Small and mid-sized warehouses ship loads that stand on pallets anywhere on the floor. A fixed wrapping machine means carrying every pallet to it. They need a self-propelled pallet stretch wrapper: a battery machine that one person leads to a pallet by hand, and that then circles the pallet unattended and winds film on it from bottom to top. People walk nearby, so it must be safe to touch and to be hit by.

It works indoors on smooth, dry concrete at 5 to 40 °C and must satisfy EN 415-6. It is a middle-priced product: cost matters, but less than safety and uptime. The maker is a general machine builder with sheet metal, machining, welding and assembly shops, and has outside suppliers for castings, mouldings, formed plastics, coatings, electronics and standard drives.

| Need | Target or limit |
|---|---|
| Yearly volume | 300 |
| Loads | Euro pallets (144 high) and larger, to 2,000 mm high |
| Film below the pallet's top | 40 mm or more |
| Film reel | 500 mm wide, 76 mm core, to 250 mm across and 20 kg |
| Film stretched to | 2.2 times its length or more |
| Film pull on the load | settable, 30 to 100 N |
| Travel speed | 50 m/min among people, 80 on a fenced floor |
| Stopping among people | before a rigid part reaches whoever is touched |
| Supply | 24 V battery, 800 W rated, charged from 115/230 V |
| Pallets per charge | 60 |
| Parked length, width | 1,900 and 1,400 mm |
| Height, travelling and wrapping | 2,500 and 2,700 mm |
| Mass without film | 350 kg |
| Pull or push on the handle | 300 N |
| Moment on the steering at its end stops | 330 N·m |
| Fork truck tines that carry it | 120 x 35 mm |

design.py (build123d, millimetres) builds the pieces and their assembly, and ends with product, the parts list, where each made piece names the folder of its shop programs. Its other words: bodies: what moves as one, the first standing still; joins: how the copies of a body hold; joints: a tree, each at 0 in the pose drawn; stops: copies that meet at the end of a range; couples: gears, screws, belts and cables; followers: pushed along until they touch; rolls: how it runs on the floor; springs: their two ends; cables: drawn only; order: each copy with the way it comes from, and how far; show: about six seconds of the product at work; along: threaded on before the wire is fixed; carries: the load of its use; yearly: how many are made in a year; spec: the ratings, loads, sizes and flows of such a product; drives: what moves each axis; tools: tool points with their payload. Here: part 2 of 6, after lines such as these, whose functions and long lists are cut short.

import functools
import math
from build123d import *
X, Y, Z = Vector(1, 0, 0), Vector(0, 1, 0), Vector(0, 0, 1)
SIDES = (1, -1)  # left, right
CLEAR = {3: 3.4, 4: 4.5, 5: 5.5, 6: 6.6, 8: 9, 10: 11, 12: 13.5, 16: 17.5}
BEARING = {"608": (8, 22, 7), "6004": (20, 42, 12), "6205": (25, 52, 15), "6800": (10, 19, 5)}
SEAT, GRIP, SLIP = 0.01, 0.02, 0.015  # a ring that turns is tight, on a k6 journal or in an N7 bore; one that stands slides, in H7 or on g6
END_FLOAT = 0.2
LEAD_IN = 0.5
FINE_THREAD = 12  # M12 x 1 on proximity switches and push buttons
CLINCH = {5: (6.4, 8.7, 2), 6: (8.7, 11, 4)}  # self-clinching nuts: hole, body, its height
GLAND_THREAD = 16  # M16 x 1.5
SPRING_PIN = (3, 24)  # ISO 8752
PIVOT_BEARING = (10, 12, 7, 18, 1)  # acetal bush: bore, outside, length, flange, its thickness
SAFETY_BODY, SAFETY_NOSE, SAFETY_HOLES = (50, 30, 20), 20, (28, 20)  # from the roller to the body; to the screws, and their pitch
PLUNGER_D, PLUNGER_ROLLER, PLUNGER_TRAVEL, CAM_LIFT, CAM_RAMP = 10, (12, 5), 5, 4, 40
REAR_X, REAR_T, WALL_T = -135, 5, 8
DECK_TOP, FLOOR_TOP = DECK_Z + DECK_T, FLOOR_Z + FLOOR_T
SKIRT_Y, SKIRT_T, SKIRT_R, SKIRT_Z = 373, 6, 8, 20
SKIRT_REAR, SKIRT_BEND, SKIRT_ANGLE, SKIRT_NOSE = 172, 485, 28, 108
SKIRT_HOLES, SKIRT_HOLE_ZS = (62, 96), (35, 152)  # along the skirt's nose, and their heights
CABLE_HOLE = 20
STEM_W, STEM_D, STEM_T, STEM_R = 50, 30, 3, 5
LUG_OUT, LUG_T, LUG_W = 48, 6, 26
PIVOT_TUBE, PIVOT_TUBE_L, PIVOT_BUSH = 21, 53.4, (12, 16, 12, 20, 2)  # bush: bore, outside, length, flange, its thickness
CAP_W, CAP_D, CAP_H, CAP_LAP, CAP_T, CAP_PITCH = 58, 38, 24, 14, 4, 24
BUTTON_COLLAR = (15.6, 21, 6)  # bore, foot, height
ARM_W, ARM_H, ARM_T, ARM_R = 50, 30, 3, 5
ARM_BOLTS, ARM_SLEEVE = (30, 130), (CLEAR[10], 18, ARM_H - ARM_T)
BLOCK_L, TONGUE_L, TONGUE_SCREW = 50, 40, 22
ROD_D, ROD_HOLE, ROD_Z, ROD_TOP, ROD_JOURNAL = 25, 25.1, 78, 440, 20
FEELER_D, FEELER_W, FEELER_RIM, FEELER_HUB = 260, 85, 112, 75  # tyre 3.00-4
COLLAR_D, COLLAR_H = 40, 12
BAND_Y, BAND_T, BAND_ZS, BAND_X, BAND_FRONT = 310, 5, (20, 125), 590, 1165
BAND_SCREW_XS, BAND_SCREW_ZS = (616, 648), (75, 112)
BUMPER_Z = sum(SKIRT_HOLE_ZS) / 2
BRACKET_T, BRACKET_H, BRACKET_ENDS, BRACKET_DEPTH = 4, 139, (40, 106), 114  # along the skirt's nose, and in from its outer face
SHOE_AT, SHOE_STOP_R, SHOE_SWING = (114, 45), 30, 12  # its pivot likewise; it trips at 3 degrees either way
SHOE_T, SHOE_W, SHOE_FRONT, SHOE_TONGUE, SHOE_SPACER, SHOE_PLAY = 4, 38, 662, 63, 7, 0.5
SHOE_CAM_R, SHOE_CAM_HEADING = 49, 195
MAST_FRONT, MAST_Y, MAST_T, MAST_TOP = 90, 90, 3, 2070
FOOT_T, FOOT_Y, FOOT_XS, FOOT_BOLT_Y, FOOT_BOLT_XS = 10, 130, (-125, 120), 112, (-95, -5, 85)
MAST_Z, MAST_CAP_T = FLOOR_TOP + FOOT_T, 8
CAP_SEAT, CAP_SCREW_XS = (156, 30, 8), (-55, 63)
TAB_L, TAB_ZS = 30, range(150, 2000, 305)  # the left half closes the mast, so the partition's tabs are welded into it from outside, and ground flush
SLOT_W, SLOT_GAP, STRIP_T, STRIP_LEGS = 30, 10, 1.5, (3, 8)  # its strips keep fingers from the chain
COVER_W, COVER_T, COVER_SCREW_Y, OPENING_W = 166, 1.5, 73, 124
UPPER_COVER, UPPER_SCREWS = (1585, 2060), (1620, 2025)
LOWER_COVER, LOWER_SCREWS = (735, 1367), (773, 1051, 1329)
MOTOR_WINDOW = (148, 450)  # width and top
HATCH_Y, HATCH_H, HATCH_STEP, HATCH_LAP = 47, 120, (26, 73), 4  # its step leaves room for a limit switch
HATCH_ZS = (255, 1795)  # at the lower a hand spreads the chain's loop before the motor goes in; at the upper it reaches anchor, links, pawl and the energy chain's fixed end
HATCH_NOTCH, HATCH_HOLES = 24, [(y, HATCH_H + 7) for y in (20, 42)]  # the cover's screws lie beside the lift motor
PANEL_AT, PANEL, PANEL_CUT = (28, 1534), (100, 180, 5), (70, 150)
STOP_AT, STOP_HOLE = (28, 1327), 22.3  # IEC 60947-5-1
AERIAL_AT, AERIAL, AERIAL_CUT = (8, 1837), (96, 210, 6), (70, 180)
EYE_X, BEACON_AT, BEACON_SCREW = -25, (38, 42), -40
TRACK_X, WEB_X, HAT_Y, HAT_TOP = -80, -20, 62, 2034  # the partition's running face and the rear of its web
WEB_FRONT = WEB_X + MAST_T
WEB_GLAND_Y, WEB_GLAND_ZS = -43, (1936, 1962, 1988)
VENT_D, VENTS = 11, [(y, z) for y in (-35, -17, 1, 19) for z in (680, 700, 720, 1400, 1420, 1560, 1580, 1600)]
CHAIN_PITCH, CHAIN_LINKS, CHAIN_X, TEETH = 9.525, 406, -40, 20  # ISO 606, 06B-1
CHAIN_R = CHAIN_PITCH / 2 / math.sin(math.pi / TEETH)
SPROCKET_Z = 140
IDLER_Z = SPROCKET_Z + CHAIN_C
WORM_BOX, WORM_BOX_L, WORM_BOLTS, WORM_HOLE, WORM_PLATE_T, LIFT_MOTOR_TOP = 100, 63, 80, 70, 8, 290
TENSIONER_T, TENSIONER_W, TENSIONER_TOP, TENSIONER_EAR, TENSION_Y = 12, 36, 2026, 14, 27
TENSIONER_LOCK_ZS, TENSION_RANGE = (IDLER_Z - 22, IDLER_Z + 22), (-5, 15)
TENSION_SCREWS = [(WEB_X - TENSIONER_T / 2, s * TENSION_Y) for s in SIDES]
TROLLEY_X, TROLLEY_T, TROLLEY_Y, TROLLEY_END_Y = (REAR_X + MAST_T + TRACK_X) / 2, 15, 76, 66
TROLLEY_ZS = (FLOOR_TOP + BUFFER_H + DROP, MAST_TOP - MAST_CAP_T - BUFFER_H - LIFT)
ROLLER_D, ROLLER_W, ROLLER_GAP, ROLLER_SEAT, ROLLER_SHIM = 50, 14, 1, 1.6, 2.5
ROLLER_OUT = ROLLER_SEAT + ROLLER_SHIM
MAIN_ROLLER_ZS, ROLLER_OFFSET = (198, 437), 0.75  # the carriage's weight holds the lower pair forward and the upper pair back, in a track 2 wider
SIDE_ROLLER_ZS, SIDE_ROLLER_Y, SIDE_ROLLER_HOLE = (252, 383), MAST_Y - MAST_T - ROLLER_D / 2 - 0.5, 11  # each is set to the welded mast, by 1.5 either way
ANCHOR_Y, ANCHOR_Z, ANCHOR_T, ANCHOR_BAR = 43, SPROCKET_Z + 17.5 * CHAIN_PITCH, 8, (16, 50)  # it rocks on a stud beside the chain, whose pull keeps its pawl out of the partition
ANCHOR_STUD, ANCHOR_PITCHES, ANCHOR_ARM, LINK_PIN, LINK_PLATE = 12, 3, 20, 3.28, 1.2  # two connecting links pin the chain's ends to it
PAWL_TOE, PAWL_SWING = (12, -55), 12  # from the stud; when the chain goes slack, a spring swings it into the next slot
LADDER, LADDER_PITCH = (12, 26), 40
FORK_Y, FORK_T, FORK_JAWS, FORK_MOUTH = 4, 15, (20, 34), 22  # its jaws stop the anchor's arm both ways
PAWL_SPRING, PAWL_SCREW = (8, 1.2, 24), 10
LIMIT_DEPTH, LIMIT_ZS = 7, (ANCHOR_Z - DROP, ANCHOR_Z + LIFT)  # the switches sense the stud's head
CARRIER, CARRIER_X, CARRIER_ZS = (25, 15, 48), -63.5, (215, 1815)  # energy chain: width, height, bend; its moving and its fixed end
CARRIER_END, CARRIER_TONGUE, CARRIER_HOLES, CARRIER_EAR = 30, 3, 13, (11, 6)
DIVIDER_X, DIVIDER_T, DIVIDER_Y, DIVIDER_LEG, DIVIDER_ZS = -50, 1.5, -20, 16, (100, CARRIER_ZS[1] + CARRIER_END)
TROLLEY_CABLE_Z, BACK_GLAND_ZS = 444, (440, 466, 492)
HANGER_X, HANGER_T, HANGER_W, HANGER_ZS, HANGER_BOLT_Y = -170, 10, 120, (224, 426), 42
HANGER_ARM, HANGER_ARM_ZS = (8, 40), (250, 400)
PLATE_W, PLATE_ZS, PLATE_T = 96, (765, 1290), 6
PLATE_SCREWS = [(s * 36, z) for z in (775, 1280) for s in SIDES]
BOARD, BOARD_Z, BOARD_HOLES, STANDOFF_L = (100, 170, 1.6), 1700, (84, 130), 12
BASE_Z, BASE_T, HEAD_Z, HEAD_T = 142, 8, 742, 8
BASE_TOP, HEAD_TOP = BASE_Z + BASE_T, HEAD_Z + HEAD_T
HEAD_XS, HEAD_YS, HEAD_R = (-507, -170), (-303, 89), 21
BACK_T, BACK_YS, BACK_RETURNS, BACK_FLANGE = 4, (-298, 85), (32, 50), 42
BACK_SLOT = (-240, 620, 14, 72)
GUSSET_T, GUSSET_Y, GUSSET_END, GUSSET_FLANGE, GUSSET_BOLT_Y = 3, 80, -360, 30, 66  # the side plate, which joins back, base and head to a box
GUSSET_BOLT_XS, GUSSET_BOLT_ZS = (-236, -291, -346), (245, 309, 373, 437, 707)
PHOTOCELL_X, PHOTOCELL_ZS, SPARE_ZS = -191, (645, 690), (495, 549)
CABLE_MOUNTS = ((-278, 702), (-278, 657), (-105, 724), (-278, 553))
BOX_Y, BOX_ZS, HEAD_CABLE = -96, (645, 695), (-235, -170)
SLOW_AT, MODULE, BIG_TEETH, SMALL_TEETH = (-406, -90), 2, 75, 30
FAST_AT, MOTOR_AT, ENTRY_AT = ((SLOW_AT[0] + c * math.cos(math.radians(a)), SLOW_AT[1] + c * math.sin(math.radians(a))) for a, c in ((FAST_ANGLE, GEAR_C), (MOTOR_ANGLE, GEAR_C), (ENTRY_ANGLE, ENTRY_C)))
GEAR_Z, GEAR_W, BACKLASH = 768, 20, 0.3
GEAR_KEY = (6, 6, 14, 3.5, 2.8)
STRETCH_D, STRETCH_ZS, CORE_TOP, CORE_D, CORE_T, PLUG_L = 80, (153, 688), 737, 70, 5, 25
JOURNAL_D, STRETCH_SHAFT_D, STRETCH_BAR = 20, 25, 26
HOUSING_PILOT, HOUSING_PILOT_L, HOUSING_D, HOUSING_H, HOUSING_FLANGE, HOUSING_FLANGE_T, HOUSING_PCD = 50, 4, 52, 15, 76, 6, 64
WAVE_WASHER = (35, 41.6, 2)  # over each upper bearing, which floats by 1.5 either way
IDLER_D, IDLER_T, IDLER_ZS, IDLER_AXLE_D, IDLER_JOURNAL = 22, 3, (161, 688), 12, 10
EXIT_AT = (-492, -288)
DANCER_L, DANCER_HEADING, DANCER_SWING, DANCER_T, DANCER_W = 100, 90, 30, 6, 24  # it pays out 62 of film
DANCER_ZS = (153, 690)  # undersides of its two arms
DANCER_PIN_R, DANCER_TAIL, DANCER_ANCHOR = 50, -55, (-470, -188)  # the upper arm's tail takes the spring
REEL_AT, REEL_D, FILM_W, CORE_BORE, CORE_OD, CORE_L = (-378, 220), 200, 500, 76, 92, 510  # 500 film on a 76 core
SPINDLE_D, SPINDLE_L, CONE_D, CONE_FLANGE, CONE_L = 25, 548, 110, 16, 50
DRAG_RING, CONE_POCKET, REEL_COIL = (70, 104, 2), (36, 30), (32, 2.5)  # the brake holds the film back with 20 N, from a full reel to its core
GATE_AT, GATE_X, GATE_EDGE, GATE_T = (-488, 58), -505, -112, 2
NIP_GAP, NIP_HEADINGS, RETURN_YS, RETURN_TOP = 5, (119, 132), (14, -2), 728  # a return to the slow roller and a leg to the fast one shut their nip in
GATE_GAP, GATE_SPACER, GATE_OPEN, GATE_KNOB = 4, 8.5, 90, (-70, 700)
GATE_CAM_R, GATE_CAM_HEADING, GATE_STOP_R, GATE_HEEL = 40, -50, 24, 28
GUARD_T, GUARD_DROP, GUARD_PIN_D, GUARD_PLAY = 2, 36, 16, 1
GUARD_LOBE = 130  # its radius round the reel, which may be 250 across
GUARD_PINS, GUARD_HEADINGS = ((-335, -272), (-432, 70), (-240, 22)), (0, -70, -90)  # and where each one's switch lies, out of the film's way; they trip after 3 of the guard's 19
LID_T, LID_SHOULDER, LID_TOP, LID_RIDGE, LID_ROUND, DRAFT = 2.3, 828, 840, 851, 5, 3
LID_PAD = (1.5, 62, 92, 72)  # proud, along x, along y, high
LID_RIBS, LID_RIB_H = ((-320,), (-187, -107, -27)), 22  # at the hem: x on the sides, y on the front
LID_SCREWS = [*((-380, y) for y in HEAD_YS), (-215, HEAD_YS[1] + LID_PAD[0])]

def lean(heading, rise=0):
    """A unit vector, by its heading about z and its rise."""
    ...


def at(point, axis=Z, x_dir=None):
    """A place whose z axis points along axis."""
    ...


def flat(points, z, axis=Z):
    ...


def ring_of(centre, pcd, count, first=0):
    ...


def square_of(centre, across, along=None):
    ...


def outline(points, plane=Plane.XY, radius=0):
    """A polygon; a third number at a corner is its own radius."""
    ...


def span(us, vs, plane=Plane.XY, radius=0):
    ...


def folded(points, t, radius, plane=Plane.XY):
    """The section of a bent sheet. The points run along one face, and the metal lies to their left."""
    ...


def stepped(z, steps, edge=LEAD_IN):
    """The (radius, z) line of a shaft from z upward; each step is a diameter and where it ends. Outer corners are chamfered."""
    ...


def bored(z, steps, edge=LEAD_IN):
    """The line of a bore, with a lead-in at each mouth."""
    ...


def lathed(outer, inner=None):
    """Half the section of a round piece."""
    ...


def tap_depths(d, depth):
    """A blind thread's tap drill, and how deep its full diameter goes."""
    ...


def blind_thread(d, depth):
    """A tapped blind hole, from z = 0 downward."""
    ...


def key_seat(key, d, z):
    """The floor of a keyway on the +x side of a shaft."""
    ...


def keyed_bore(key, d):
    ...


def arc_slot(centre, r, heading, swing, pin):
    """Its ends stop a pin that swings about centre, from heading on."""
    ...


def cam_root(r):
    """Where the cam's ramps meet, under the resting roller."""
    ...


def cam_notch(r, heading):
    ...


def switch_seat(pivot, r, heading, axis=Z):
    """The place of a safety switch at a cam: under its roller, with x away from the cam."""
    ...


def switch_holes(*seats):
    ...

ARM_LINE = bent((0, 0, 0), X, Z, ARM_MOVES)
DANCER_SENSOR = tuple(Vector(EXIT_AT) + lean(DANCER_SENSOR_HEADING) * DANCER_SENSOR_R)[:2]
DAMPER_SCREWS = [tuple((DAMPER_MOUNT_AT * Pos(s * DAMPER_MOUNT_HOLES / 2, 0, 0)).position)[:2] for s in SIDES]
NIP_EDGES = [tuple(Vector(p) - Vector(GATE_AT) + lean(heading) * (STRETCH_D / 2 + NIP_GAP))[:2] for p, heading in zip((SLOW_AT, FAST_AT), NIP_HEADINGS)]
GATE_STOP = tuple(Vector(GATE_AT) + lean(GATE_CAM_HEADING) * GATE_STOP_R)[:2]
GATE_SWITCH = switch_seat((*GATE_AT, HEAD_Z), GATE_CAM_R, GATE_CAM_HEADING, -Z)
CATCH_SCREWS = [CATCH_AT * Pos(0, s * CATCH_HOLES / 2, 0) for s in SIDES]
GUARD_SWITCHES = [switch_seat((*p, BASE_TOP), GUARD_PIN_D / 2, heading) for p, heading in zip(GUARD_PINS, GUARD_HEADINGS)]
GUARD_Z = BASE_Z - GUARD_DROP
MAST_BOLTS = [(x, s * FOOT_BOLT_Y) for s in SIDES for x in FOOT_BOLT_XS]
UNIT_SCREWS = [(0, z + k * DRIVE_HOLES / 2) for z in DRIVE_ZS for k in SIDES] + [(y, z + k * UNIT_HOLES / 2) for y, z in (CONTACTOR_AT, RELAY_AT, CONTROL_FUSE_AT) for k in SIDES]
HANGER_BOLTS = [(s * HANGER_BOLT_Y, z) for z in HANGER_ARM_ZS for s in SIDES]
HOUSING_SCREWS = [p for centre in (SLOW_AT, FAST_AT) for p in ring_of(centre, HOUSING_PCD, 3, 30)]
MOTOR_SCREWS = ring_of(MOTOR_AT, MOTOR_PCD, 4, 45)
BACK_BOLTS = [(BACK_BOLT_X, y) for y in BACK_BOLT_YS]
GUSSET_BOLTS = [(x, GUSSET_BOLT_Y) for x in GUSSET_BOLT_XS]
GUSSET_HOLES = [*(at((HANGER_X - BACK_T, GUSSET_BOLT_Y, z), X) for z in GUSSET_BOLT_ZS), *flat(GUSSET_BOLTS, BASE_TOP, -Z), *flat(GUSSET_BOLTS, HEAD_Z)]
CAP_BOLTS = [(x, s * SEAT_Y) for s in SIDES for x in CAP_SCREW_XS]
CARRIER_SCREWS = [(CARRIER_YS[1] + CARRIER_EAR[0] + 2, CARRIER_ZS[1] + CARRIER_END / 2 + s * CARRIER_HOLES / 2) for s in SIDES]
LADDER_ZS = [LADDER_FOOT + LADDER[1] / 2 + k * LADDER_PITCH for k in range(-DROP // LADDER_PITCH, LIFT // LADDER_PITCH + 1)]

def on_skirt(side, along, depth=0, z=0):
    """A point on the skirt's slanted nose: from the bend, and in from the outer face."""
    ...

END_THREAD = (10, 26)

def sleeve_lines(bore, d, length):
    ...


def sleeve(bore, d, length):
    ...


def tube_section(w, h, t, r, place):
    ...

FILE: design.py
def make_pivot_tube():
    return sleeve(PIVOT_BUSH[1], PIVOT_TUBE, PIVOT_TUBE_L)


def make_spring_lug():
    with BuildPart() as lug:
        extrude(outline([(0, -LUG_W / 2), (LUG_OUT - STEM_D / 2 + 12, -LUG_W / 2, 10), (LUG_OUT - STEM_D / 2 + 12, LUG_W / 2, 10), (0, LUG_W / 2)]), LUG_T)
        with Locations((LUG_OUT - STEM_D / 2, 0)):
            Hole(6 / 2)
    return lug.part


def make_switch_cap():
    bore, foot, high = BUTTON_COLLAR
    with BuildPart() as cap:
        with BuildSketch(Plane.XY.offset(-CAP_LAP)):
            RectangleRounded(CAP_D, CAP_W, 8)
        extrude(amount=CAP_H)
        fillet(cap.edges().group_by(Axis.Z)[-1], 2)
        with BuildSketch():
            RectangleRounded(STEM_D + 0.4, STEM_W + 0.4, STEM_R)
        extrude(amount=-CAP_LAP, mode=Mode.SUBTRACT)
        with BuildSketch():
            RectangleRounded(STEM_D - 2 * STEM_T, STEM_W - 2 * STEM_T, 2)
        extrude(amount=CAP_H - CAP_LAP - CAP_T, mode=Mode.SUBTRACT)
        with GridLocations(0, CAP_PITCH, 1, 2):
            Hole(FINE_THREAD / 2 + 0.2)
        for s in SIDES:  # a collar guards each button
            seat = Pos(0, s * CAP_PITCH / 2, CAP_H - CAP_LAP)
            revolve(seat * lathed([(foot / 2, 0), (bore / 2 + 1, high)], [(bore / 2, 0), (bore / 2, high)]), Axis(seat.position, Z))
        with Locations([at((-CAP_D / 2, s * CAP_PITCH / 2, -CAP_LAP / 2), -X) for s in SIDES]):
            Hole(CLEAR[3] / 2, CAP_D / 2)
    return cap.part


# Feeler
def make_feeler_arm():
    with BuildPart() as arm:
        sweep(tube_section(ARM_W, ARM_H, ARM_T, ARM_R, at((0, 0, 0), X)), ARM_LINE)
        with Locations(flat([(u, 0) for u in ARM_BOLTS], -ARM_H / 2, -Z)):
            CounterBoreHole(CLEAR[10] / 2, ARM_SLEEVE[1] / 2 + 0.1, 2 * ARM_T)
        with Locations(at(ARM_LINE @ 1 - Vector(TONGUE_SCREW, 0, ARM_H / 2), -Z)):
            Hole(CLEAR[8] / 2, 2 * ARM_T)
    return arm.part


def make_arm_sleeve():
    return sleeve(*ARM_SLEEVE)


TONGUE = (ARM_W - 2 * ARM_T - 0.6, ARM_H - 2 * ARM_T - 0.4, 3)


def make_clamp_block():
    with BuildPart() as block:
        with BuildSketch(Plane.YZ):
            Rectangle(ARM_W, ARM_H)
        extrude(amount=BLOCK_L)
        with BuildSketch(Plane.YZ):
            RectangleRounded(*TONGUE)
        extrude(amount=-TONGUE_L)
        with Locations((BLOCK_L / 2, 0)):
            Hole(ROD_HOLE / 2)
        with Locations((-TONGUE_SCREW, 0)):
            Hole(8 / 2)
        with Locations(at((BLOCK_L, 0, 0), X)):
            Hole(8 / 2, BLOCK_L / 2)
    return block.part


FEELER_ROD = stepped(ROD_Z - 0.4, [(ROD_JOURNAL - 0.1, ROD_Z + FEELER_HUB + COLLAR_H), (ROD_D, ROD_TOP)])
ROD_THREAD = (8, 18)


def make_feeler_rod():
    thread = blind_thread(*ROD_THREAD)
    with BuildPart() as rod:
        revolve(lathed(FEELER_ROD), Axis.Z)
        with Locations(at((0, 0, FEELER_ROD[0][1]), -Z), at((0, 0, ROD_TOP))):
            add(thread, mode=Mode.SUBTRACT)
    return rod.part


WHEEL_COLLAR = (ROD_JOURNAL + 0.2, 34, COLLAR_H)
HEIGHT_COLLAR = (ROD_HOLE, COLLAR_D, COLLAR_H)


def collar(size):
    with BuildPart() as ring:
        revolve(lathed(*sleeve_lines(*size)), Axis.Z)
        with Locations(at((-size[1] / 2, 0, COLLAR_H / 2), -X)):
            Hole(4 / 2, size[1] / 2)
    return ring.part


def make_wheel_collar():
    return collar(WHEEL_COLLAR)


def make_height_collar():
    return collar(HEIGHT_COLLAR)


# Bumper: the band's ends are screwed to two hinged shoes, and a push from any side turns one. Bracket and shoe are drawn for the left, and turned over for the right
def make_bumper_band():
    centre = BAND_FRONT - BAND_Y
    with BuildPart() as band:
        with BuildSketch(Plane.XY.offset(BAND_ZS[0])):
            SlotCenterToCenter(2 * centre, 2 * BAND_Y)
            SlotCenterToCenter(2 * centre, 2 * (BAND_Y - BAND_T), mode=Mode.SUBTRACT)
            split(bisect_by=Plane.YZ.offset(BAND_X))
        extrude(amount=BAND_ZS[1] - BAND_ZS[0])
        with Locations([at((x, 0, z), Y) for x in BAND_SCREW_XS for z in BAND_SCREW_ZS]):
            Hole(CLEAR[5] / 2)
    return band.part


SKIRT_FRAME = Pos(SKIRT_BEND, SKIRT_Y, 0) * Rot(0, 0, -SKIRT_ANGLE)
SHOE_PIVOT = on_skirt(1, *SHOE_AT)
SHOE_PINS = [(SHOE_AT[0], -SHOE_AT[1] - r) for r in (0, SHOE_STOP_R)]
SHOE_PIN_L = BRACKET_H - 2 * BRACKET_T
SHOE_H = SHOE_PIN_L - 2 * (SHOE_SPACER + PIVOT_BEARING[4]) - SHOE_PLAY
SHOE_PIN = stepped(0, [(PIVOT_BEARING[0], SHOE_PIN_L)])


def make_bumper_bracket():  # x along the skirt's nose
    (rear, front), h, nose = BRACKET_ENDS, BRACKET_H / 2, SHOE_AT[0] + 13
    switch = switch_seat(SHOE_PINS[0], SHOE_CAM_R, SHOE_CAM_HEADING + SKIRT_ANGLE)
    with BuildPart() as bracket:
        extrude(folded([(-BRACKET_DEPTH, -h), (-SKIRT_T, -h), (-SKIRT_T, h), (-BRACKET_DEPTH, h)], BRACKET_T, BRACKET_T, Plane.YZ), nose)
        extrude(outline([(rear, 0), (front, 0), (front, -22, 6), (nose, -36, 10), (nose, SHOE_PINS[1][1] - 13, 10), (80, -BRACKET_DEPTH, 10), (rear, -BRACKET_DEPTH, 10)]), h, both=True, mode=Mode.INTERSECT)
        with Locations([at((along, -SKIRT_T, z - BUMPER_Z), Y) for along in SKIRT_HOLES for z in SKIRT_HOLE_ZS]):
            Hole(5 / 2, BRACKET_T)
        for d, places in ((CLEAR[6], SHOE_PINS), (CLEAR[4], switch_holes(switch))):
            with Locations(places):
                Hole(d / 2)
    return bracket.part


def make_bumper_shoe():  # about its pivot
    y, h, r, w = BAND_Y - BAND_T - SHOE_PIVOT.Y, SHOE_H / 2, SHOE_CAM_R, SHOE_W / 2
    web = Plane.XZ.offset(-y)
    with BuildPart() as shoe:
        extrude(folded([(-r, -h), (y, -h), (y, h), (-r, h)], SHOE_T, SHOE_T, Plane.YZ), r, both=True)
        with BuildSketch():
            Circle(r)
            add(outline([(w, r), (-w, r), (-w, 10, 3), (-r, 10), (-r, -r), (w, -r)]), mode=Mode.INTERSECT)
            add(cam_notch(r, SHOE_CAM_HEADING), mode=Mode.SUBTRACT)
            add(arc_slot((0, 0), SHOE_STOP_R, -90 - SKIRT_ANGLE - SHOE_SWING, 2 * SHOE_SWING, PIVOT_BEARING[0]), mode=Mode.SUBTRACT)
            Circle(PIVOT_BEARING[1] / 2, mode=Mode.SUBTRACT)
        extrude(amount=h, both=True, mode=Mode.INTERSECT)
        extrude(span((0, SHOE_FRONT - SHOE_PIVOT.X), (-SHOE_TONGUE / 2, SHOE_TONGUE / 2), web, 5), SHOE_T, dir=-Y)
        with Locations([at((x - SHOE_PIVOT.X, y, z - BUMPER_Z), Y) for x in BAND_SCREW_XS for z in BAND_SCREW_ZS]):
            Hole(5 / 2, SHOE_T)
    return shoe.part


def make_shoe_pin():
    return slim_axle(SHOE_PIN)


def coil(d, wire, length):
    with BuildPart() as spring:
        with BuildSketch():
            Circle(d / 2)
            Circle(d / 2 - wire, mode=Mode.SUBTRACT)
        extrude(amount=length)
    return spring.part


# Mast: one weldment, with a cap that comes off for the trolley
def mast_half(side):  # two channels that the brake can fold, their seam on the front ground flush
    face = [(MAST_FRONT, 0), (MAST_FRONT, side * MAST_Y), (REAR_X, side * MAST_Y), (REAR_X, side * SLOT_W / 2)]
    front, flank = Plane.YZ.offset(MAST_FRONT), Plane.XZ.offset(-side * MAST_Y + side * MAST_T / 2)
    with BuildPart() as shell:
        extrude(folded(face[::side], MAST_T, MAST_T, Plane.XY.offset(MAST_Z)), MAST_TOP - MAST_CAP_T - MAST_Z)
        for width, zs in ((OPENING_W, (UPPER_COVER[0] + 18, UPPER_COVER[1] - 30)), (OPENING_W, (LOWER_COVER[0] + 18, LOWER_COVER[1] - 18)), (MOTOR_WINDOW[0], (0, MOTOR_WINDOW[1]))):
            extrude(span((-width / 2, width / 2), zs, front, 8), -MAST_T, mode=Mode.SUBTRACT)
        with Locations([at((MAST_FRONT, side * COVER_SCREW_Y, z), X) for z in UPPER_SCREWS + LOWER_SCREWS]):
            Hole(CLINCH[5][0] / 2, MAST_T)
        with BuildSketch(flank):
            with Locations(PANEL_AT if side > 0 else AERIAL_AT):
                RectangleRounded(*(PANEL_CUT if side > 0 else AERIAL_CUT), 5)
            if side > 0:
                with Locations(STOP_AT):
                    Circle(STOP_HOLE / 2)
                with Locations([(TRACK_X + MAST_T / 2, z) for z in TAB_ZS]):
                    Rectangle(MAST_T + 0.2, TAB_L + 0.4)
        extrude(amount=MAST_T / 2, both=True, mode=Mode.SUBTRACT)
    return shell.part


def make_left_mast_half():
    return mast_half(1)


def make_right_mast_half():
    return mast_half(-1)


HATCH_SCREWS = [(y, foot + z) for foot in HATCH_ZS for y, z in HATCH_HOLES]


def make_mast_partition():
    y, inner = MAST_Y - MAST_T, HAT_Y - MAST_T
    with BuildPart() as hat:
        extrude(folded([(TRACK_X, y), (TRACK_X, inner), (WEB_X, inner), (WEB_X, -inner), (TRACK_X, -inner), (TRACK_X, -y)], MAST_T, MAST_T, Plane.XY.offset(MAST_Z)), HAT_TOP - MAST_Z)
        with Locations([(TRACK_X + MAST_T / 2, y + MAST_T / 2, z) for z in TAB_ZS]):
            Box(MAST_T, MAST_T, TAB_L)
        for d, places in ((WORM_HOLE, [(0, SPROCKET_Z)]), (CLEAR[6], square_of((0, SPROCKET_Z), WORM_BOLTS)), (FINE_THREAD, [(ANCHOR_Y, z) for z in LIMIT_ZS]), (GLAND_THREAD, [(WEB_GLAND_Y, z) for z in WEB_GLAND_ZS]),
                          (VENT_D, VENTS), (CLINCH[5][0], PLATE_SCREWS), (4, HATCH_SCREWS), (3, square_of((0, BOARD_Z), *BOARD_HOLES))):
            with Locations([at((WEB_FRONT, y, z), X) for y, z in places]):
                Hole(d / 2, MAST_T)
        with BuildSketch(Plane.YZ.offset(WEB_X)):
            with Locations([(0, z + sum(TENSION_RANGE) / 2) for z in TENSIONER_LOCK_ZS]):
                SlotCenterToCenter(TENSION_RANGE[1] - TENSION_RANGE[0], CLEAR[8], rotation=90)
            with Locations([(0, z) for z in HATCH_ZS]):
                add(outline([(-HATCH_Y, 0), (HATCH_Y, 0), (HATCH_Y, HATCH_STEP[1]), HATCH_STEP, (HATCH_STEP[0], HATCH_H), (-HATCH_Y, HATCH_H)], radius=8))
        extrude(amount=MAST_T, mode=Mode.SUBTRACT)
        with BuildSketch(Plane.XZ.offset(-HAT_Y)):  # the ladder for the fall catch
            with Locations([(CHAIN_X, z) for z in LADDER_ZS]):
                RectangleRounded(*LADDER, 1.5)
        extrude(amount=MAST_T, mode=Mode.SUBTRACT)
    return hat.part


def make_hatch_cover():  # keeps fingers from the chain, and its oil from the electrics
    side, top, ear = HATCH_Y + HATCH_LAP, HATCH_H + HATCH_LAP, Vector(HATCH_HOLES[0]) + Vector(-10, 7)
    u, v = (size + HATCH_LAP for size in HATCH_STEP)
    with BuildPart() as cover:
        extrude(outline([(-side, -HATCH_LAP), (side, -HATCH_LAP), (side, v), (u, v), (u, v + HATCH_NOTCH), (side, v + HATCH_NOTCH), (side, ear.Y), (ear.X, ear.Y), (ear.X, top), (-side, top)], radius=3), COVER_T)
        with Locations(HATCH_HOLES):
            Hole(CLEAR[4] / 2)
    return cover.part


def make_cable_divider():  # keeps the energy chain from the lift chain
    y = MAST_T - HAT_Y
    with BuildPart() as divider:
        extrude(folded([(DIVIDER_X, DIVIDER_Y), (DIVIDER_X, y), (DIVIDER_X + DIVIDER_LEG, y)], DIVIDER_T, DIVIDER_T, Plane.XY.offset(DIVIDER_ZS[0])), DIVIDER_ZS[1] - DIVIDER_ZS[0])
        with Locations([at((DIVIDER_X, y, z), X) for y, z in CARRIER_SCREWS]):
            Hole(CLEAR[4] / 2)
    return divider.part

SEAT_HOLES = flat([(x - sum(CAP_SCREW_XS) / 2, 0) for x in CAP_SCREW_XS], CAP_SEAT[2] / 2)


def make_cap_seat():
    with BuildPart() as seat:
        Box(*CAP_SEAT)
        with Locations(SEAT_HOLES):
            Hole(8 / 2)
    return seat.part


def make_lift_motor_plate():
    with BuildPart() as plate:
        with BuildSketch():
            RectangleRounded(WORM_BOX, WORM_BOX + 10, 5)
            Circle(WORM_HOLE / 2, mode=Mode.SUBTRACT)
            with Locations(square_of((0, 0), WORM_BOLTS)):
                Circle(6 / 2, mode=Mode.SUBTRACT)
        extrude(amount=WORM_PLATE_T)
    return plate.part


def make_mast_foot():
    y = MAST_Y - MAST_T
    with BuildPart() as foot:
        extrude(outline([(FOOT_XS[0], -FOOT_Y), (FOOT_XS[1], -FOOT_Y), (FOOT_XS[1], FOOT_Y), (FOOT_XS[0], FOOT_Y), (FOOT_XS[0], y), (WEB_X, y), (WEB_X, -y), (FOOT_XS[0], -y)], Plane.XY.offset(FLOOR_TOP), 5), FOOT_T)
        with Locations(MAST_BOLTS):
            Hole(CLEAR[10] / 2)
    return foot.part


def make_mast_cap():
    with BuildPart() as cap:
        extrude(span((REAR_X, MAST_FRONT), (-MAST_Y, MAST_Y), Plane.XY.offset(MAST_TOP), 2 * MAST_T), -MAST_CAP_T)
        for d, places in ((CLEAR[16], [(EYE_X, 0)]), (20, [BEACON_AT]), (CLEAR[6], TENSION_SCREWS)):
            with Locations(flat(places, MAST_TOP)):
                Hole(d / 2)
        with Locations(flat(CAP_BOLTS, MAST_TOP)):
            CounterSinkHole(CLEAR[8] / 2, 18 / 2, counter_sink_angle=90)
    return cap.part


def mast_cover(zs, screws):
    with BuildPart() as cover:
        extrude(span((-COVER_W / 2, COVER_W / 2), zs, Plane.YZ, 4), COVER_T)
        with Locations([at((0, s * COVER_SCREW_Y, z), X) for z in screws for s in SIDES]):
            Hole(CLEAR[5] / 2)
    return cover.part


def make_upper_mast_cover():
    return mast_cover(UPPER_COVER, UPPER_SCREWS)


def make_lower_mast_cover():
    return mast_cover(LOWER_COVER, LOWER_SCREWS)


def make_aerial_window():
    with BuildPart() as window:
        with BuildSketch():
            RectangleRounded(*AERIAL[:2], 6)
        extrude(amount=AERIAL[2])
    return window.part


def make_electrical_plate():
    with BuildPart() as plate:
        extrude(span((-PLATE_W / 2, PLATE_W / 2), PLATE_ZS, Plane.YZ, 4), PLATE_T)
        for d, places in ((CLEAR[5], PLATE_SCREWS), (4, UNIT_SCREWS)):
            with Locations([at((0, y, z), X) for y, z in places]):
                Hole(d / 2)
    return plate.part


def make_control_board():
    with BuildPart() as board:
        with BuildSketch():
            Rectangle(*BOARD[:2])
            with Locations(square_of((0, 0), *BOARD_HOLES)):
                Circle(3.2 / 2, mode=Mode.SUBTRACT)
        extrude(amount=BOARD[2])
    return board.part


# Lift
def make_chain_tensioner():  # two screws draw it up, two more lock it to the partition
    low, under, ear = TENSIONER_LOCK_ZS[0] - 12, TENSIONER_TOP - TENSIONER_EAR, TENSION_Y + 8
    half = [(TENSIONER_W / 2, low), (TENSIONER_W / 2, under), (ear, under), (ear, TENSIONER_TOP)]
    with BuildPart() as plate:
        extrude(outline(half + [(-y, z) for y, z in half[::-1]], Plane.YZ.offset(WEB_X), 3), -TENSIONER_T)
        for d, zs in ((10, [IDLER_Z]), (8, TENSIONER_LOCK_ZS)):
            with Locations([at((WEB_X, 0, z), X) for z in zs]):
                Hole(d / 2)
        with Locations(flat(TENSION_SCREWS, TENSIONER_TOP)):
            Hole(6 / 2)
    return plate.part


MAIN_ROLLERS = [at((TROLLEY_X + way * ROLLER_OFFSET, s * TROLLEY_END_Y, z), Y * s) for z, way in zip(MAIN_ROLLER_ZS, SIDES) for s in SIDES]
SIDE_ROLLERS = [at((TROLLEY_X + TROLLEY_T / 2, s * SIDE_ROLLER_Y, z), X) for z in SIDE_ROLLER_ZS for s in SIDES]
BUFFERS = [at((TROLLEY_X, s * 35, z), Z * way) for z, way in zip(TROLLEY_ZS, (-1, 1)) for s in SIDES]
ANCHOR = at((CHAIN_X, ANCHOR_Y, ANCHOR_Z), X)
STUD_THREAD, BUFFER_THREAD, ANCHOR_THREAD = (8, 16), (6, 13), (10, 20)


def make_trolley_plate():
    low, high = SIDE_ROLLER_ZS[0] - 25, SIDE_ROLLER_ZS[1] + 25
    half = [(TROLLEY_END_Y, TROLLEY_ZS[0]), (TROLLEY_END_Y, low), (TROLLEY_Y, low), (TROLLEY_Y, high), (TROLLEY_END_Y, high), (TROLLEY_END_Y, TROLLEY_ZS[1])]
    stud, buffer = blind_thread(*STUD_THREAD), blind_thread(*BUFFER_THREAD)
    with BuildPart() as plate:
        extrude(outline(half + [(-y, z) for y, z in half[::-1]], Plane.YZ.offset(TROLLEY_X), 4), TROLLEY_T / 2, both=True)
        with Locations(MAIN_ROLLERS):
            add(stud, mode=Mode.SUBTRACT)
        with Locations(BUFFERS):
            add(buffer, mode=Mode.SUBTRACT)
        for d, places in ((SIDE_ROLLER_HOLE, SIDE_ROLLERS), (CABLE_HOLE, [at((TROLLEY_X, 0, TROLLEY_CABLE_Z), X)])):
            with Locations(places):
                Hole(d / 2)
    return plate.part


HANGER_ARM_L = TROLLEY_X - TROLLEY_T / 2 - HANGER_X - HANGER_T


def make_hanger_arm():
    with BuildPart() as arm:
        with BuildSketch(Plane.YZ):
            Rectangle(*HANGER_ARM)
        extrude(amount=HANGER_ARM_L)
    return arm.part


def make_hanger_plate():
    with BuildPart() as plate:
        extrude(span((-HANGER_W / 2, HANGER_W / 2), HANGER_ZS, Plane.YZ.offset(HANGER_X), 8), HANGER_T)
        with Locations([at((HANGER_X, y, z), X) for y, z in HANGER_BOLTS]):
            Hole(8 / 2)
    return plate.part


GUIDE_ROLLER = stepped(0, [(ROLLER_D, ROLLER_W)], 1)
GUIDE_ROLLER_BORE = bored(0, [(19, ROLLER_OUT - ROLLER_GAP), (BEARING["608"][1] - 0.08, ROLLER_W)])  # its lip is caught between bearing and trolley


def make_guide_roller():
    with BuildPart() as roller:
        revolve(lathed(GUIDE_ROLLER, GUIDE_ROLLER_BORE), Axis.Z)
    return roller.part


LINK_PINS = [(CHAIN_R - ANCHOR_Y, s * ANCHOR_PITCHES * CHAIN_PITCH / 2) for s in SIDES]
ARM_REACH = ANCHOR_Y - FORK_Y + FORK_T / 2


def make_chain_anchor():  # about its stud
    (u, v), (toe, low), arm, edge = LINK_PINS[0], PAWL_TOE, ANCHOR_ARM / 2, CHAIN_PITCH / 2
    back = u + edge + 1
    heel = low + (toe - back) * math.tan(math.radians(PAWL_SWING))
    with BuildPart() as anchor:
        with BuildSketch():
            add(outline([(toe, v + edge, 8), (u - edge, v + edge, 4), (u - edge - 4, arm, 4), (-ARM_REACH, arm), (-ARM_REACH, -arm), (u - edge - 4, -arm, 4), (u - edge, -v - edge, 4),
                         (back, -v - edge, 1), (back, heel, 2), (toe, low), (toe, low + 5), (toe - 6, low + 15, 10), (toe, -arm, 10)]))
            Circle(ANCHOR_STUD / 2 + 0.1, mode=Mode.SUBTRACT)
            with Locations(LINK_PINS):
                Circle(3.4 / 2, mode=Mode.SUBTRACT)
        extrude(amount=ANCHOR_T / 2, both=True)
    return anchor.part


ANCHOR_WASHER, ANCHOR_STUD_L = (12.2, 16, 1.5), 12
POST_FACE = CHAIN_X - ANCHOR_STUD_L / 2
ANCHOR_BAR_L = POST_FACE - TROLLEY_X - TROLLEY_T / 2
POST_HOLES = [at((ANCHOR_BAR[0] / 2, -ANCHOR_BAR[1] / 2 + 10, CARRIER_X + k * CARRIER_HOLES / 2 - POST_FACE), X) for k in SIDES]  # for the energy chain


def make_anchor_post():
    thread = blind_thread(*ANCHOR_THREAD)
    with BuildPart() as post:
        with BuildSketch():
            Rectangle(*ANCHOR_BAR)
        extrude(amount=-ANCHOR_BAR_L)
        add(thread, mode=Mode.SUBTRACT)
        with Locations(POST_HOLES):
            Hole(4 / 2)
    return post.part


FORK_ZS = (Vector(-ARM_REACH, -ANCHOR_ARM / 2).rotate(Axis.Z, PAWL_SWING).Y, ANCHOR_ARM / 2)  # the faces of its jaws
FORK_TOP = at((CHAIN_X, FORK_Y, ANCHOR_Z + FORK_ZS[1] + FORK_JAWS[1]))
PAWL_THREAD = PAWL_SCREW + 4


def make_catch_fork():
    root, throat, tip = TROLLEY_X + TROLLEY_T / 2, CHAIN_X - FORK_MOUTH / 2, CHAIN_X + FORK_MOUTH / 2
    low, high = (ANCHOR_Z + z for z in FORK_ZS)
    with BuildPart() as fork:
        extrude(outline([(root, low - FORK_JAWS[0]), (tip, low - FORK_JAWS[0], 4), (tip, low), (throat, low, 4), (throat, high, 4), (tip, high), (tip, high + FORK_JAWS[1], 2), (root, high + FORK_JAWS[1])],
                        Plane.XZ.offset(-FORK_Y)), FORK_T / 2, both=True)
        with Locations(FORK_TOP):
            CounterBoreHole(tap_depths(PAWL_SCREW, 0)[0] / 2, PAWL_SCREW / 2, PAWL_THREAD, FORK_JAWS[1] + 1)
    return fork.part


def make_pawl_spring():
    return coil(*PAWL_SPRING)


# Film carriage
def make_back_plate():
    ys, x = BACK_YS, HANGER_X
    tabs = (ys[0] + 4 * BACK_T, ys[1] - 4 * BACK_T)
    web = (BASE_TOP + 2 * BACK_T, HEAD_Z - 2 * BACK_T)
    with BuildPart() as plate:
        extrude(folded([(x - BACK_RETURNS[0], ys[0]), (x, ys[0]), (x, ys[1]), (x - BACK_RETURNS[1], ys[1])], BACK_T, BACK_T, Plane.XY.offset(web[0])), web[1] - web[0])
        extrude(folded([(x - BACK_FLANGE, BASE_TOP), (x, BASE_TOP), (x, HEAD_Z), (x - BACK_FLANGE, HEAD_Z)], BACK_T, BACK_T, Plane.XZ.offset(-tabs[1])), tabs[1] - tabs[0])
        with BuildSketch(Plane.YZ.offset(x)):
            with Locations(HANGER_BOLTS):
                Circle(CLEAR[8] / 2)
            with Locations([(0, z) for z in BACK_GLAND_ZS]):
                Circle(GLAND_THREAD / 2)
            with Locations([*CABLE_MOUNTS, *((GUSSET_BOLT_Y, z) for z in GUSSET_BOLT_ZS)]):
                Circle(CLEAR[6] / 2)
            with Locations([(BOX_Y, z) for z in BOX_ZS]):
                Circle(CLEAR[5] / 2)
            with Locations(BACK_SLOT[:2]):
                SlotOverall(BACK_SLOT[3], BACK_SLOT[2], rotation=90)
        extrude(amount=-BACK_T, mode=Mode.SUBTRACT)
        with Locations(flat(BACK_BOLTS, HEAD_Z)):
            Hole(CLEAR[6] / 2)
        with Locations([at((PHOTOCELL_X, ys[0], z), -Y) for z in PHOTOCELL_ZS + SPARE_ZS]):
            Hole(4 / 2, BACK_T)
    return plate.part


def make_side_plate():
    x, y, t, lip = HANGER_X - BACK_T, GUSSET_Y, GUSSET_T, GUSSET_Y - GUSSET_FLANGE
    flanges = HANGER_X - BACK_FLANGE - 8
    web = (BASE_TOP + 3 * BACK_T, HEAD_Z - 3 * BACK_T)
    with BuildPart() as plate:
        extrude(folded([(x, lip), (x, y), (flanges, y)], t, t, Plane.XY.offset(web[0])), web[1] - web[0])
        extrude(folded([(lip, BASE_TOP), (y, BASE_TOP), (y, HEAD_Z), (lip, HEAD_Z)], t, t, Plane.YZ.offset(GUSSET_END)), flanges - GUSSET_END)
        with Locations(GUSSET_HOLES):
            Hole(CLINCH[6][0] / 2, t)
    return plate.part


def carriage_floor(z):
    """The outline of the base plate; the guard under it adds a lobe for a full reel."""
    (x0, x1), (y0, y1), (x, y), lobe = HEAD_XS, HEAD_YS, REEL_AT, REEL_D / 2
    return outline([(x0, y0), (x1, y0, 4), (x1, y1, 4), (x + lobe + 20, y1, 20), (x + lobe, y + lobe, 90), (x - lobe, y + lobe, 90), (x0, y1 - 20, 60)], Plane.XY.offset(z), 12)


def make_base_plate():
    with BuildPart() as plate:
        extrude(carriage_floor(BASE_Z), BASE_T)
        for d, places in ((HOUSING_PILOT + 0.3, [SLOW_AT, FAST_AT]), (5, HOUSING_SCREWS), (6, [*BACK_BOLTS, GATE_AT, GATE_STOP]), (GUARD_PIN_D + GUARD_PLAY, GUARD_PINS), (CLEAR[6], [ENTRY_AT, EXIT_AT, *GUSSET_BOLTS]), (CLEAR[10], [REEL_AT])):
            with Locations(flat(places, BASE_TOP)):
                Hole(d / 2)
        with Locations(switch_holes(*GUARD_SWITCHES)):
            Hole(4 / 2)
    return plate.part


LID_THREAD = (4, 11)


def make_head_plate():
    thread, (ear, edge) = blind_thread(*LID_THREAD), LID_SCREWS[-1]
    with BuildPart() as plate:
        extrude(span(HEAD_XS, HEAD_YS, Plane.XY.offset(HEAD_Z), HEAD_R), HEAD_T)
        extrude(span((ear - 8, ear + 8), (HEAD_YS[1] - 8, edge), Plane.XY.offset(HEAD_Z), 1), HEAD_T)  # out to the cover's corner guard
        for d, places in ((HOUSING_PILOT + 0.3, [SLOW_AT, FAST_AT, MOTOR_AT]), (5, [*HOUSING_SCREWS, *DAMPER_SCREWS]), (6, [*BACK_BOLTS, GATE_AT]), (8, [DANCER_ANCHOR]), (CLEAR[6], [ENTRY_AT, EXIT_AT, *MOTOR_SCREWS, *GUSSET_BOLTS]),
                          (FINE_THREAD, [DANCER_SENSOR]), (CABLE_HOLE, [HEAD_CABLE])):
            with Locations(flat(places, HEAD_TOP)):
                Hole(d / 2)
        for d, places in ((4, switch_holes(GATE_SWITCH)), (3, CATCH_SCREWS)):
            with Locations(places):
                Hole(d / 2)
        with BuildSketch(Plane.XY.offset(HEAD_Z)):
            add(arc_slot(EXIT_AT, DANCER_PIN_R, DANCER_HEADING + DANCER_TAIL, -DANCER_SWING, 10))
        extrude(amount=HEAD_T, mode=Mode.SUBTRACT)
        with Locations([at((x, y, HEAD_Z + HEAD_T / 2), Y * math.copysign(1, y)) for x, y in LID_SCREWS]):
            add(thread, mode=Mode.SUBTRACT)
    return plate.part


ROLLER_HOUSING = stepped(-HOUSING_PILOT_L, [(HOUSING_PILOT, 0), (HOUSING_FLANGE, HOUSING_FLANGE_T), (HOUSING_D, HOUSING_H)])
ROLLER_HOUSING_BORE = bored(-HOUSING_PILOT_L, [(BEARING["6004"][1] + SLIP, BEARING["6004"][2] + WAVE_WASHER[2] - HOUSING_PILOT_L), (34, HOUSING_H)])


def make_roller_housing():
    with BuildPart() as housing:
        revolve(lathed(ROLLER_HOUSING, ROLLER_HOUSING_BORE), Axis.Z)
        with Locations(ring_of((0, 0), HOUSING_PCD, 3, 30)):
            Hole(CLEAR[5] / 2)
    return housing.part


SHOULDER_ZS = (BASE_Z + HOUSING_PILOT_L - WAVE_WASHER[2], HEAD_TOP - HOUSING_PILOT_L)
GEAR_END = GEAR_Z + GEAR_W - 0.5
STRETCH_SHAFT = stepped(SHOULDER_ZS[0] - BEARING["6004"][2], [(JOURNAL_D + SEAT, SHOULDER_ZS[0]), (STRETCH_SHAFT_D + 0.07, STRETCH_ZS[0] + PLUG_L), (STRETCH_BAR, CORE_TOP - PLUG_L),
                                                              (STRETCH_SHAFT_D + 0.07, SHOULDER_ZS[1]), (JOURNAL_D + SEAT, SHOULDER_ZS[1] + BEARING["6004"][2]), (JOURNAL_D - 0.04, GEAR_END)])
GEAR_THREAD = (6, 14)
GEAR_KEY_Z = GEAR_Z + GEAR_W / 2 - 1
GEAR_BORE = bored(0, [(JOURNAL_D, GEAR_W)])


def make_stretch_shaft():
    thread = blind_thread(*GEAR_THREAD)
    with BuildPart() as shaft:
        revolve(lathed(STRETCH_SHAFT), Axis.Z)
        extrude(key_seat(GEAR_KEY, JOURNAL_D, GEAR_KEY_Z), JOURNAL_D, mode=Mode.SUBTRACT)
        with Locations((0, 0, GEAR_END)):
            add(thread, mode=Mode.SUBTRACT)
    return shaft.part


STRETCH_L, STRETCH_CORE_L = (z - STRETCH_ZS[0] for z in (STRETCH_ZS[1], CORE_TOP))
PLUG_SEAT = CORE_D - 2 * CORE_T + 2
ROLLER_PLUG = (STRETCH_SHAFT_D, PLUG_SEAT + 0.09, PLUG_L)
STRETCH_CORE_BORE = bored(0, [(PLUG_SEAT, PLUG_L), (CORE_D - 2 * CORE_T, STRETCH_CORE_L - PLUG_L), (PLUG_SEAT, STRETCH_CORE_L)])


def make_roller_plug():
    return sleeve(*ROLLER_PLUG)


def make_stretch_core():
    with BuildPart() as core:
        revolve(lathed([(CORE_D / 2, 0), (CORE_D / 2, STRETCH_CORE_L)], STRETCH_CORE_BORE), Axis.Z)
    return core.part


def make_stretch_sleeve():
    return coil(STRETCH_D, (STRETCH_D - CORE_D) / 2, STRETCH_L)


def gear(teeth):
    """A spur gear with its keyway and the middle of a tooth on +x."""
    r = MODULE * teeth / 2
    base, tip, root = r * math.cos(math.radians(20)), r + MODULE, r - 1.25 * MODULE
    involute = lambda radius: math.tan(a := math.acos(min(base / radius, 1))) - a
    half = lambda radius: math.degrees((math.pi * MODULE - BACKLASH) / (4 * r) + involute(r) - involute(radius))
    low, pitch = max(base, root + 0.4), 360 / teeth
    rising, falling = ([lean(way * half(q)) * q for q in (low + (tip - low) * k / 4 for k in range(5))] for way in (-1, 1))
    foot = half(low) + math.degrees(0.15 / root)
    with BuildLine() as tooth:
        Spline(rising)
        Line(rising[-1], falling[-1])
        Spline(falling[::-1])
        Polyline(falling[0], lean(foot) * root, lean(pitch - foot) * root, lean(pitch - half(low)) * low)
    rim = Face(Wire([edge.rotate(Axis.Z, k * pitch) for k in range(teeth) for edge in tooth.edges()]))
    with BuildPart() as wheel:
        extrude(rim, GEAR_W, dir=Z)
        revolve(lathed(GEAR_BORE), Axis.Z, mode=Mode.SUBTRACT)
        extrude(keyed_bore(GEAR_KEY, JOURNAL_D), GEAR_W, mode=Mode.SUBTRACT)
    return wheel.part


def make_stretch_gear():
    return gear(BIG_TEETH)


def make_stretch_pinion():
    return gear(SMALL_TEETH)


IDLER_L = IDLER_ZS[1] - IDLER_ZS[0]
IDLER_BORE = bored(0, [(BEARING["6800"][1] - GRIP, BEARING["6800"][2]), (IDLER_D - 2 * IDLER_T, IDLER_L - BEARING["6800"][2]), (BEARING["6800"][1] - GRIP, IDLER_L)], 0.3)
IDLER_SHOULDERS = (IDLER_ZS[0] + BEARING["6800"][2], IDLER_ZS[1] - BEARING["6800"][2])
AXLE_THREAD = (6, 13)


def make_idler_tube():
    with BuildPart() as tube:
        revolve(lathed([(IDLER_D / 2, 0), (IDLER_D / 2, IDLER_L)], IDLER_BORE), Axis.Z)
    return tube.part


def axle_line(low, high):
    journal = IDLER_JOURNAL - SLIP
    return stepped(low, [(journal, IDLER_SHOULDERS[0]), (IDLER_AXLE_D, IDLER_SHOULDERS[1] - END_FLOAT), (journal, high)], 0.3)


IDLER_AXLE, DANCER_AXLE = axle_line(BASE_TOP, HEAD_Z), axle_line(DANCER_ZS[0], DANCER_ZS[1] + DANCER_T)
DANCER_PIN_ZS = [z + DANCER_T / 2 for z in DANCER_ZS]  # a spring pin through each arm makes one frame of arms and axle


def slim_axle(line):
    thread = blind_thread(*AXLE_THREAD)
    with BuildPart() as axle:
        revolve(lathed(line), Axis.Z)
        with Locations(at((0, 0, line[0][1]), -Z), at((0, 0, line[-1][1]))):
            add(thread, mode=Mode.SUBTRACT)
    return axle.part


def make_idler_axle():
    return slim_axle(IDLER_AXLE)


def make_dancer_axle():
    with BuildPart() as axle:
        revolve(lathed(DANCER_AXLE), Axis.Z)
        with Locations([at((0, 0, z), Y) for z in DANCER_PIN_ZS]):
            Hole(SPRING_PIN[0] / 2)
    return axle.part


def dancer_arm(upper):
    tail = lean(DANCER_TAIL) * DANCER_PIN_R
    with BuildPart() as arm:
        with BuildSketch():
            with Locations((DANCER_L / 2, 0)):
                SlotCenterToCenter(DANCER_L, DANCER_W)
            if upper:
                with Locations(tail / 2):
                    SlotCenterToCenter(DANCER_PIN_R, DANCER_W, rotation=DANCER_TAIL)
                fillet(vertices().sort_by_distance(lean(DANCER_TAIL / 2) * DANCER_W)[0], 4)
        extrude(amount=DANCER_T)
        Hole(PIVOT_BEARING[1] / 2)
        with Locations((DANCER_L, 0)):
            Hole(IDLER_JOURNAL / 2)
        with Locations(at((DANCER_L, 0, DANCER_T / 2), Y)):
            Hole(SPRING_PIN[0] / 2)
        if upper:
            with Locations(tail):
                Hole(8 / 2)
    return arm.part


def make_upper_dancer_arm():
    return dancer_arm(True)


def make_lower_dancer_arm():
    return dancer_arm(False)


SPINDLE = [(SPINDLE_D / 2 - LEAD_IN, 0), (SPINDLE_D / 2, LEAD_IN), (SPINDLE_D / 2, SPINDLE_L - 8), (SPINDLE_D / 2 - 3, SPINDLE_L)]
SPINDLE_THREAD = (8, 31)
REEL_CONE = [(CONE_D / 2 - 1, 0), (CONE_D / 2, 1), (CONE_D / 2, CONE_FLANGE - 1), (CONE_D / 2 - 1, CONE_FLANGE), (CORE_BORE / 2 - 0.1, CONE_FLANGE), (CORE_BORE / 2 - 0.1, CONE_FLANGE + 16), (CORE_BORE / 2 - 7, CONE_L)]
REEL_CONE_BORE = bored(0, [CONE_POCKET, (SPINDLE_D + 0.4, CONE_L)], 1)
REEL_Z = BASE_TOP + DRAG_RING[2] + CONE_FLANGE
REEL_SPRING_Z = REEL_Z + CORE_L + CONE_FLANGE - CONE_POCKET[1]
REEL_SPRING = (*REEL_COIL, BASE_TOP + SPINDLE_L - REEL_SPRING_Z)


def make_reel_spindle():
    foot, top = blind_thread(*END_THREAD), blind_thread(*SPINDLE_THREAD)
    with BuildPart() as spindle:
        revolve(lathed(SPINDLE), Axis.Z)
        with Locations(at((0, 0, 0), -Z)):
            add(foot, mode=Mode.SUBTRACT)
        with Locations((0, 0, SPINDLE_L)):
            add(top, mode=Mode.SUBTRACT)
    return spindle.part


def make_reel_cone():
    with BuildPart() as cone:
        revolve(lathed(REEL_CONE, REEL_CONE_BORE), Axis.Z)
    return cone.part


def make_reel_spring():
    return coil(*REEL_SPRING)


GATE_LUG_ZS = (BASE_TOP + GATE_SPACER, HEAD_Z - GATE_SPACER - 0.5)


def make_roller_gate():  # about its hinge
    x, edge, r, (low, high) = GATE_X - GATE_AT[0], GATE_EDGE - GATE_AT[1], GATE_CAM_R, GATE_LUG_ZS
    with BuildPart() as gate:
        extrude(folded([(r, high), (x, high), (x, low), (r, low)], GATE_T, GATE_T, Plane.XZ), r, both=True)
        with BuildSketch():
            Circle(r)
            add(span((x, 0), (-r, r)))
            add(span((x, r), (-r, GATE_HEEL)), mode=Mode.INTERSECT)
            add(cam_notch(r, GATE_CAM_HEADING), mode=Mode.SUBTRACT)
            add(arc_slot((0, 0), GATE_STOP_R, GATE_CAM_HEADING, GATE_OPEN, 8), mode=Mode.SUBTRACT)
            Circle(8.2 / 2, mode=Mode.SUBTRACT)
        extrude(amount=HEAD_Z, mode=Mode.INTERSECT)
        extrude(span((-r - 2 * GATE_T, -r), (low + 3 * GATE_T, high - 3 * GATE_T), Plane.YZ.offset(x)), GATE_T)  # with a relief beside each lug
        extrude(folded([(x, -r - 2 * GATE_T), (x, edge), NIP_EDGES[1]], GATE_T, GATE_T, Plane.XY.offset(BASE_TOP + GATE_GAP)), HEAD_Z - BASE_TOP - 2 * GATE_GAP)
        with Locations(at((x, GATE_KNOB[0] - GATE_AT[1], GATE_KNOB[1]), X)):
            Hole(CLEAR[6] / 2)
    return gate.part


def make_gate_return():  # about the gate's hinge
    x = GATE_X + GATE_T - GATE_AT[0]
    with BuildPart() as sheet:
        extrude(folded([*((x, y - GATE_AT[1]) for y in RETURN_YS), NIP_EDGES[0]], GATE_T, GATE_T, Plane.XY.offset(BASE_TOP + GATE_GAP)), RETURN_TOP - BASE_TOP - GATE_GAP)
    return sheet.part


def make_foot_guard():  # one plate under base plate and full reel, so that nothing rigid comes down first
    with BuildPart() as guard:
        with BuildSketch():
            add(carriage_floor(0))
            with Locations(REEL_AT):
                Circle(GUARD_LOBE)
        extrude(amount=GUARD_T)
        with Locations(GUARD_PINS):
            Hole(CLEAR[6] / 2)
    return guard.part


GUARD_HANG = BASE_TOP - GUARD_Z - GUARD_T + SPRING_PIN[0] / 2  # its spring pin lies on the base plate
GUARD_APEX = BASE_TOP + SAFETY_BODY[2] / 2 - GUARD_Z - GUARD_T + cam_root(GUARD_PIN_D / 2) / math.tan(math.radians(CAM_RAMP))
GUARD_PIN = [(GUARD_PIN_D / 2 - LEAD_IN, 0), (GUARD_PIN_D / 2, LEAD_IN), *((r, GUARD_APEX - r / math.tan(math.radians(CAM_RAMP))) for r in (GUARD_PIN_D / 2, 4))]


def make_guard_pin():  # it rises with the guard, and its cone is the switch's cam
    thread = blind_thread(*AXLE_THREAD)
    with BuildPart() as pin:
        revolve(lathed(GUARD_PIN), Axis.Z)
        with Locations(at((0, 0, 0), -Z)):
            add(thread, mode=Mode.SUBTRACT)
        with Locations(at((0, 0, GUARD_HANG), Y)):
            Hole(SPRING_PIN[0] / 2)
    return pin.part

@functools.cache
def lid_body(depth):
    """The carriage cover as a solid, less depth all over."""
    inset = LID_ROUND - LID_T - (HEAD_T + 10) * math.tan(math.radians(DRAFT))
    xs, ys = ((a + inset, b - inset) for a, b in (HEAD_XS, HEAD_YS))
    with BuildPart() as core:
        extrude(span(xs, ys, Plane.XY.offset(HEAD_Z - 10), HEAD_R - 3), LID_TOP - LID_ROUND - HEAD_Z + 10, taper=DRAFT)
        chamfer(core.edges().group_by(Axis.Z)[-1], LID_TOP - LID_SHOULDER)
        with BuildSketch(Plane.XY.offset(HEAD_Z - 10)):  # raised corner guards
            add(span((xs[0] - LID_PAD[0], xs[1] + LID_PAD[0]), (ys[0] - LID_PAD[0], ys[1] + LID_PAD[0]), radius=HEAD_R - 3 + LID_PAD[0]))
            add(span((xs[0] + LID_PAD[1], xs[1] - LID_PAD[1]), (2 * ys[0], 2 * ys[1])), mode=Mode.SUBTRACT)
            add(span((2 * xs[0], 0), (ys[0] + LID_PAD[2], ys[1] - LID_PAD[2])), mode=Mode.SUBTRACT)
        extrude(amount=LID_PAD[3], taper=DRAFT)
        with BuildSketch(Plane.XY.offset(HEAD_Z - 10)):  # ribs
            with Locations([*((x, y) for x in LID_RIBS[0] for y in ys), *((xs[1], y) for y in LID_RIBS[1])]):
                Rectangle(2 * LID_PAD[0], 2 * LID_PAD[0], rotation=45)
        extrude(amount=LID_RIB_H + 7)
        extrude(span((xs[0] + 24, xs[0] + 80), (-160, ys[1] - 26), Plane.XY.offset(LID_TOP - LID_ROUND)), LID_RIDGE - LID_TOP, taper=40)
    return offset(core.part, LID_ROUND - depth, kind=Kind.ARC)


LID_HOLES = [at((x, y + math.copysign(LID_T + 0.25, y), HEAD_Z + HEAD_T / 2), Y * math.copysign(1, y)) for x, y in LID_SCREWS]
LID_HEM = HEAD_Z - 3


def make_carriage_cover():
    outside, inside = lid_body(0), lid_body(LID_T)
    with BuildPart() as cover:
        add(outside)
        add(inside, mode=Mode.SUBTRACT)
        split(bisect_by=Plane.XY.offset(LID_HEM))
        with Locations(LID_HOLES):
            Cylinder(CLEAR[4] / 2, 4 * LID_T, mode=Mode.SUBTRACT)
    return cover.part
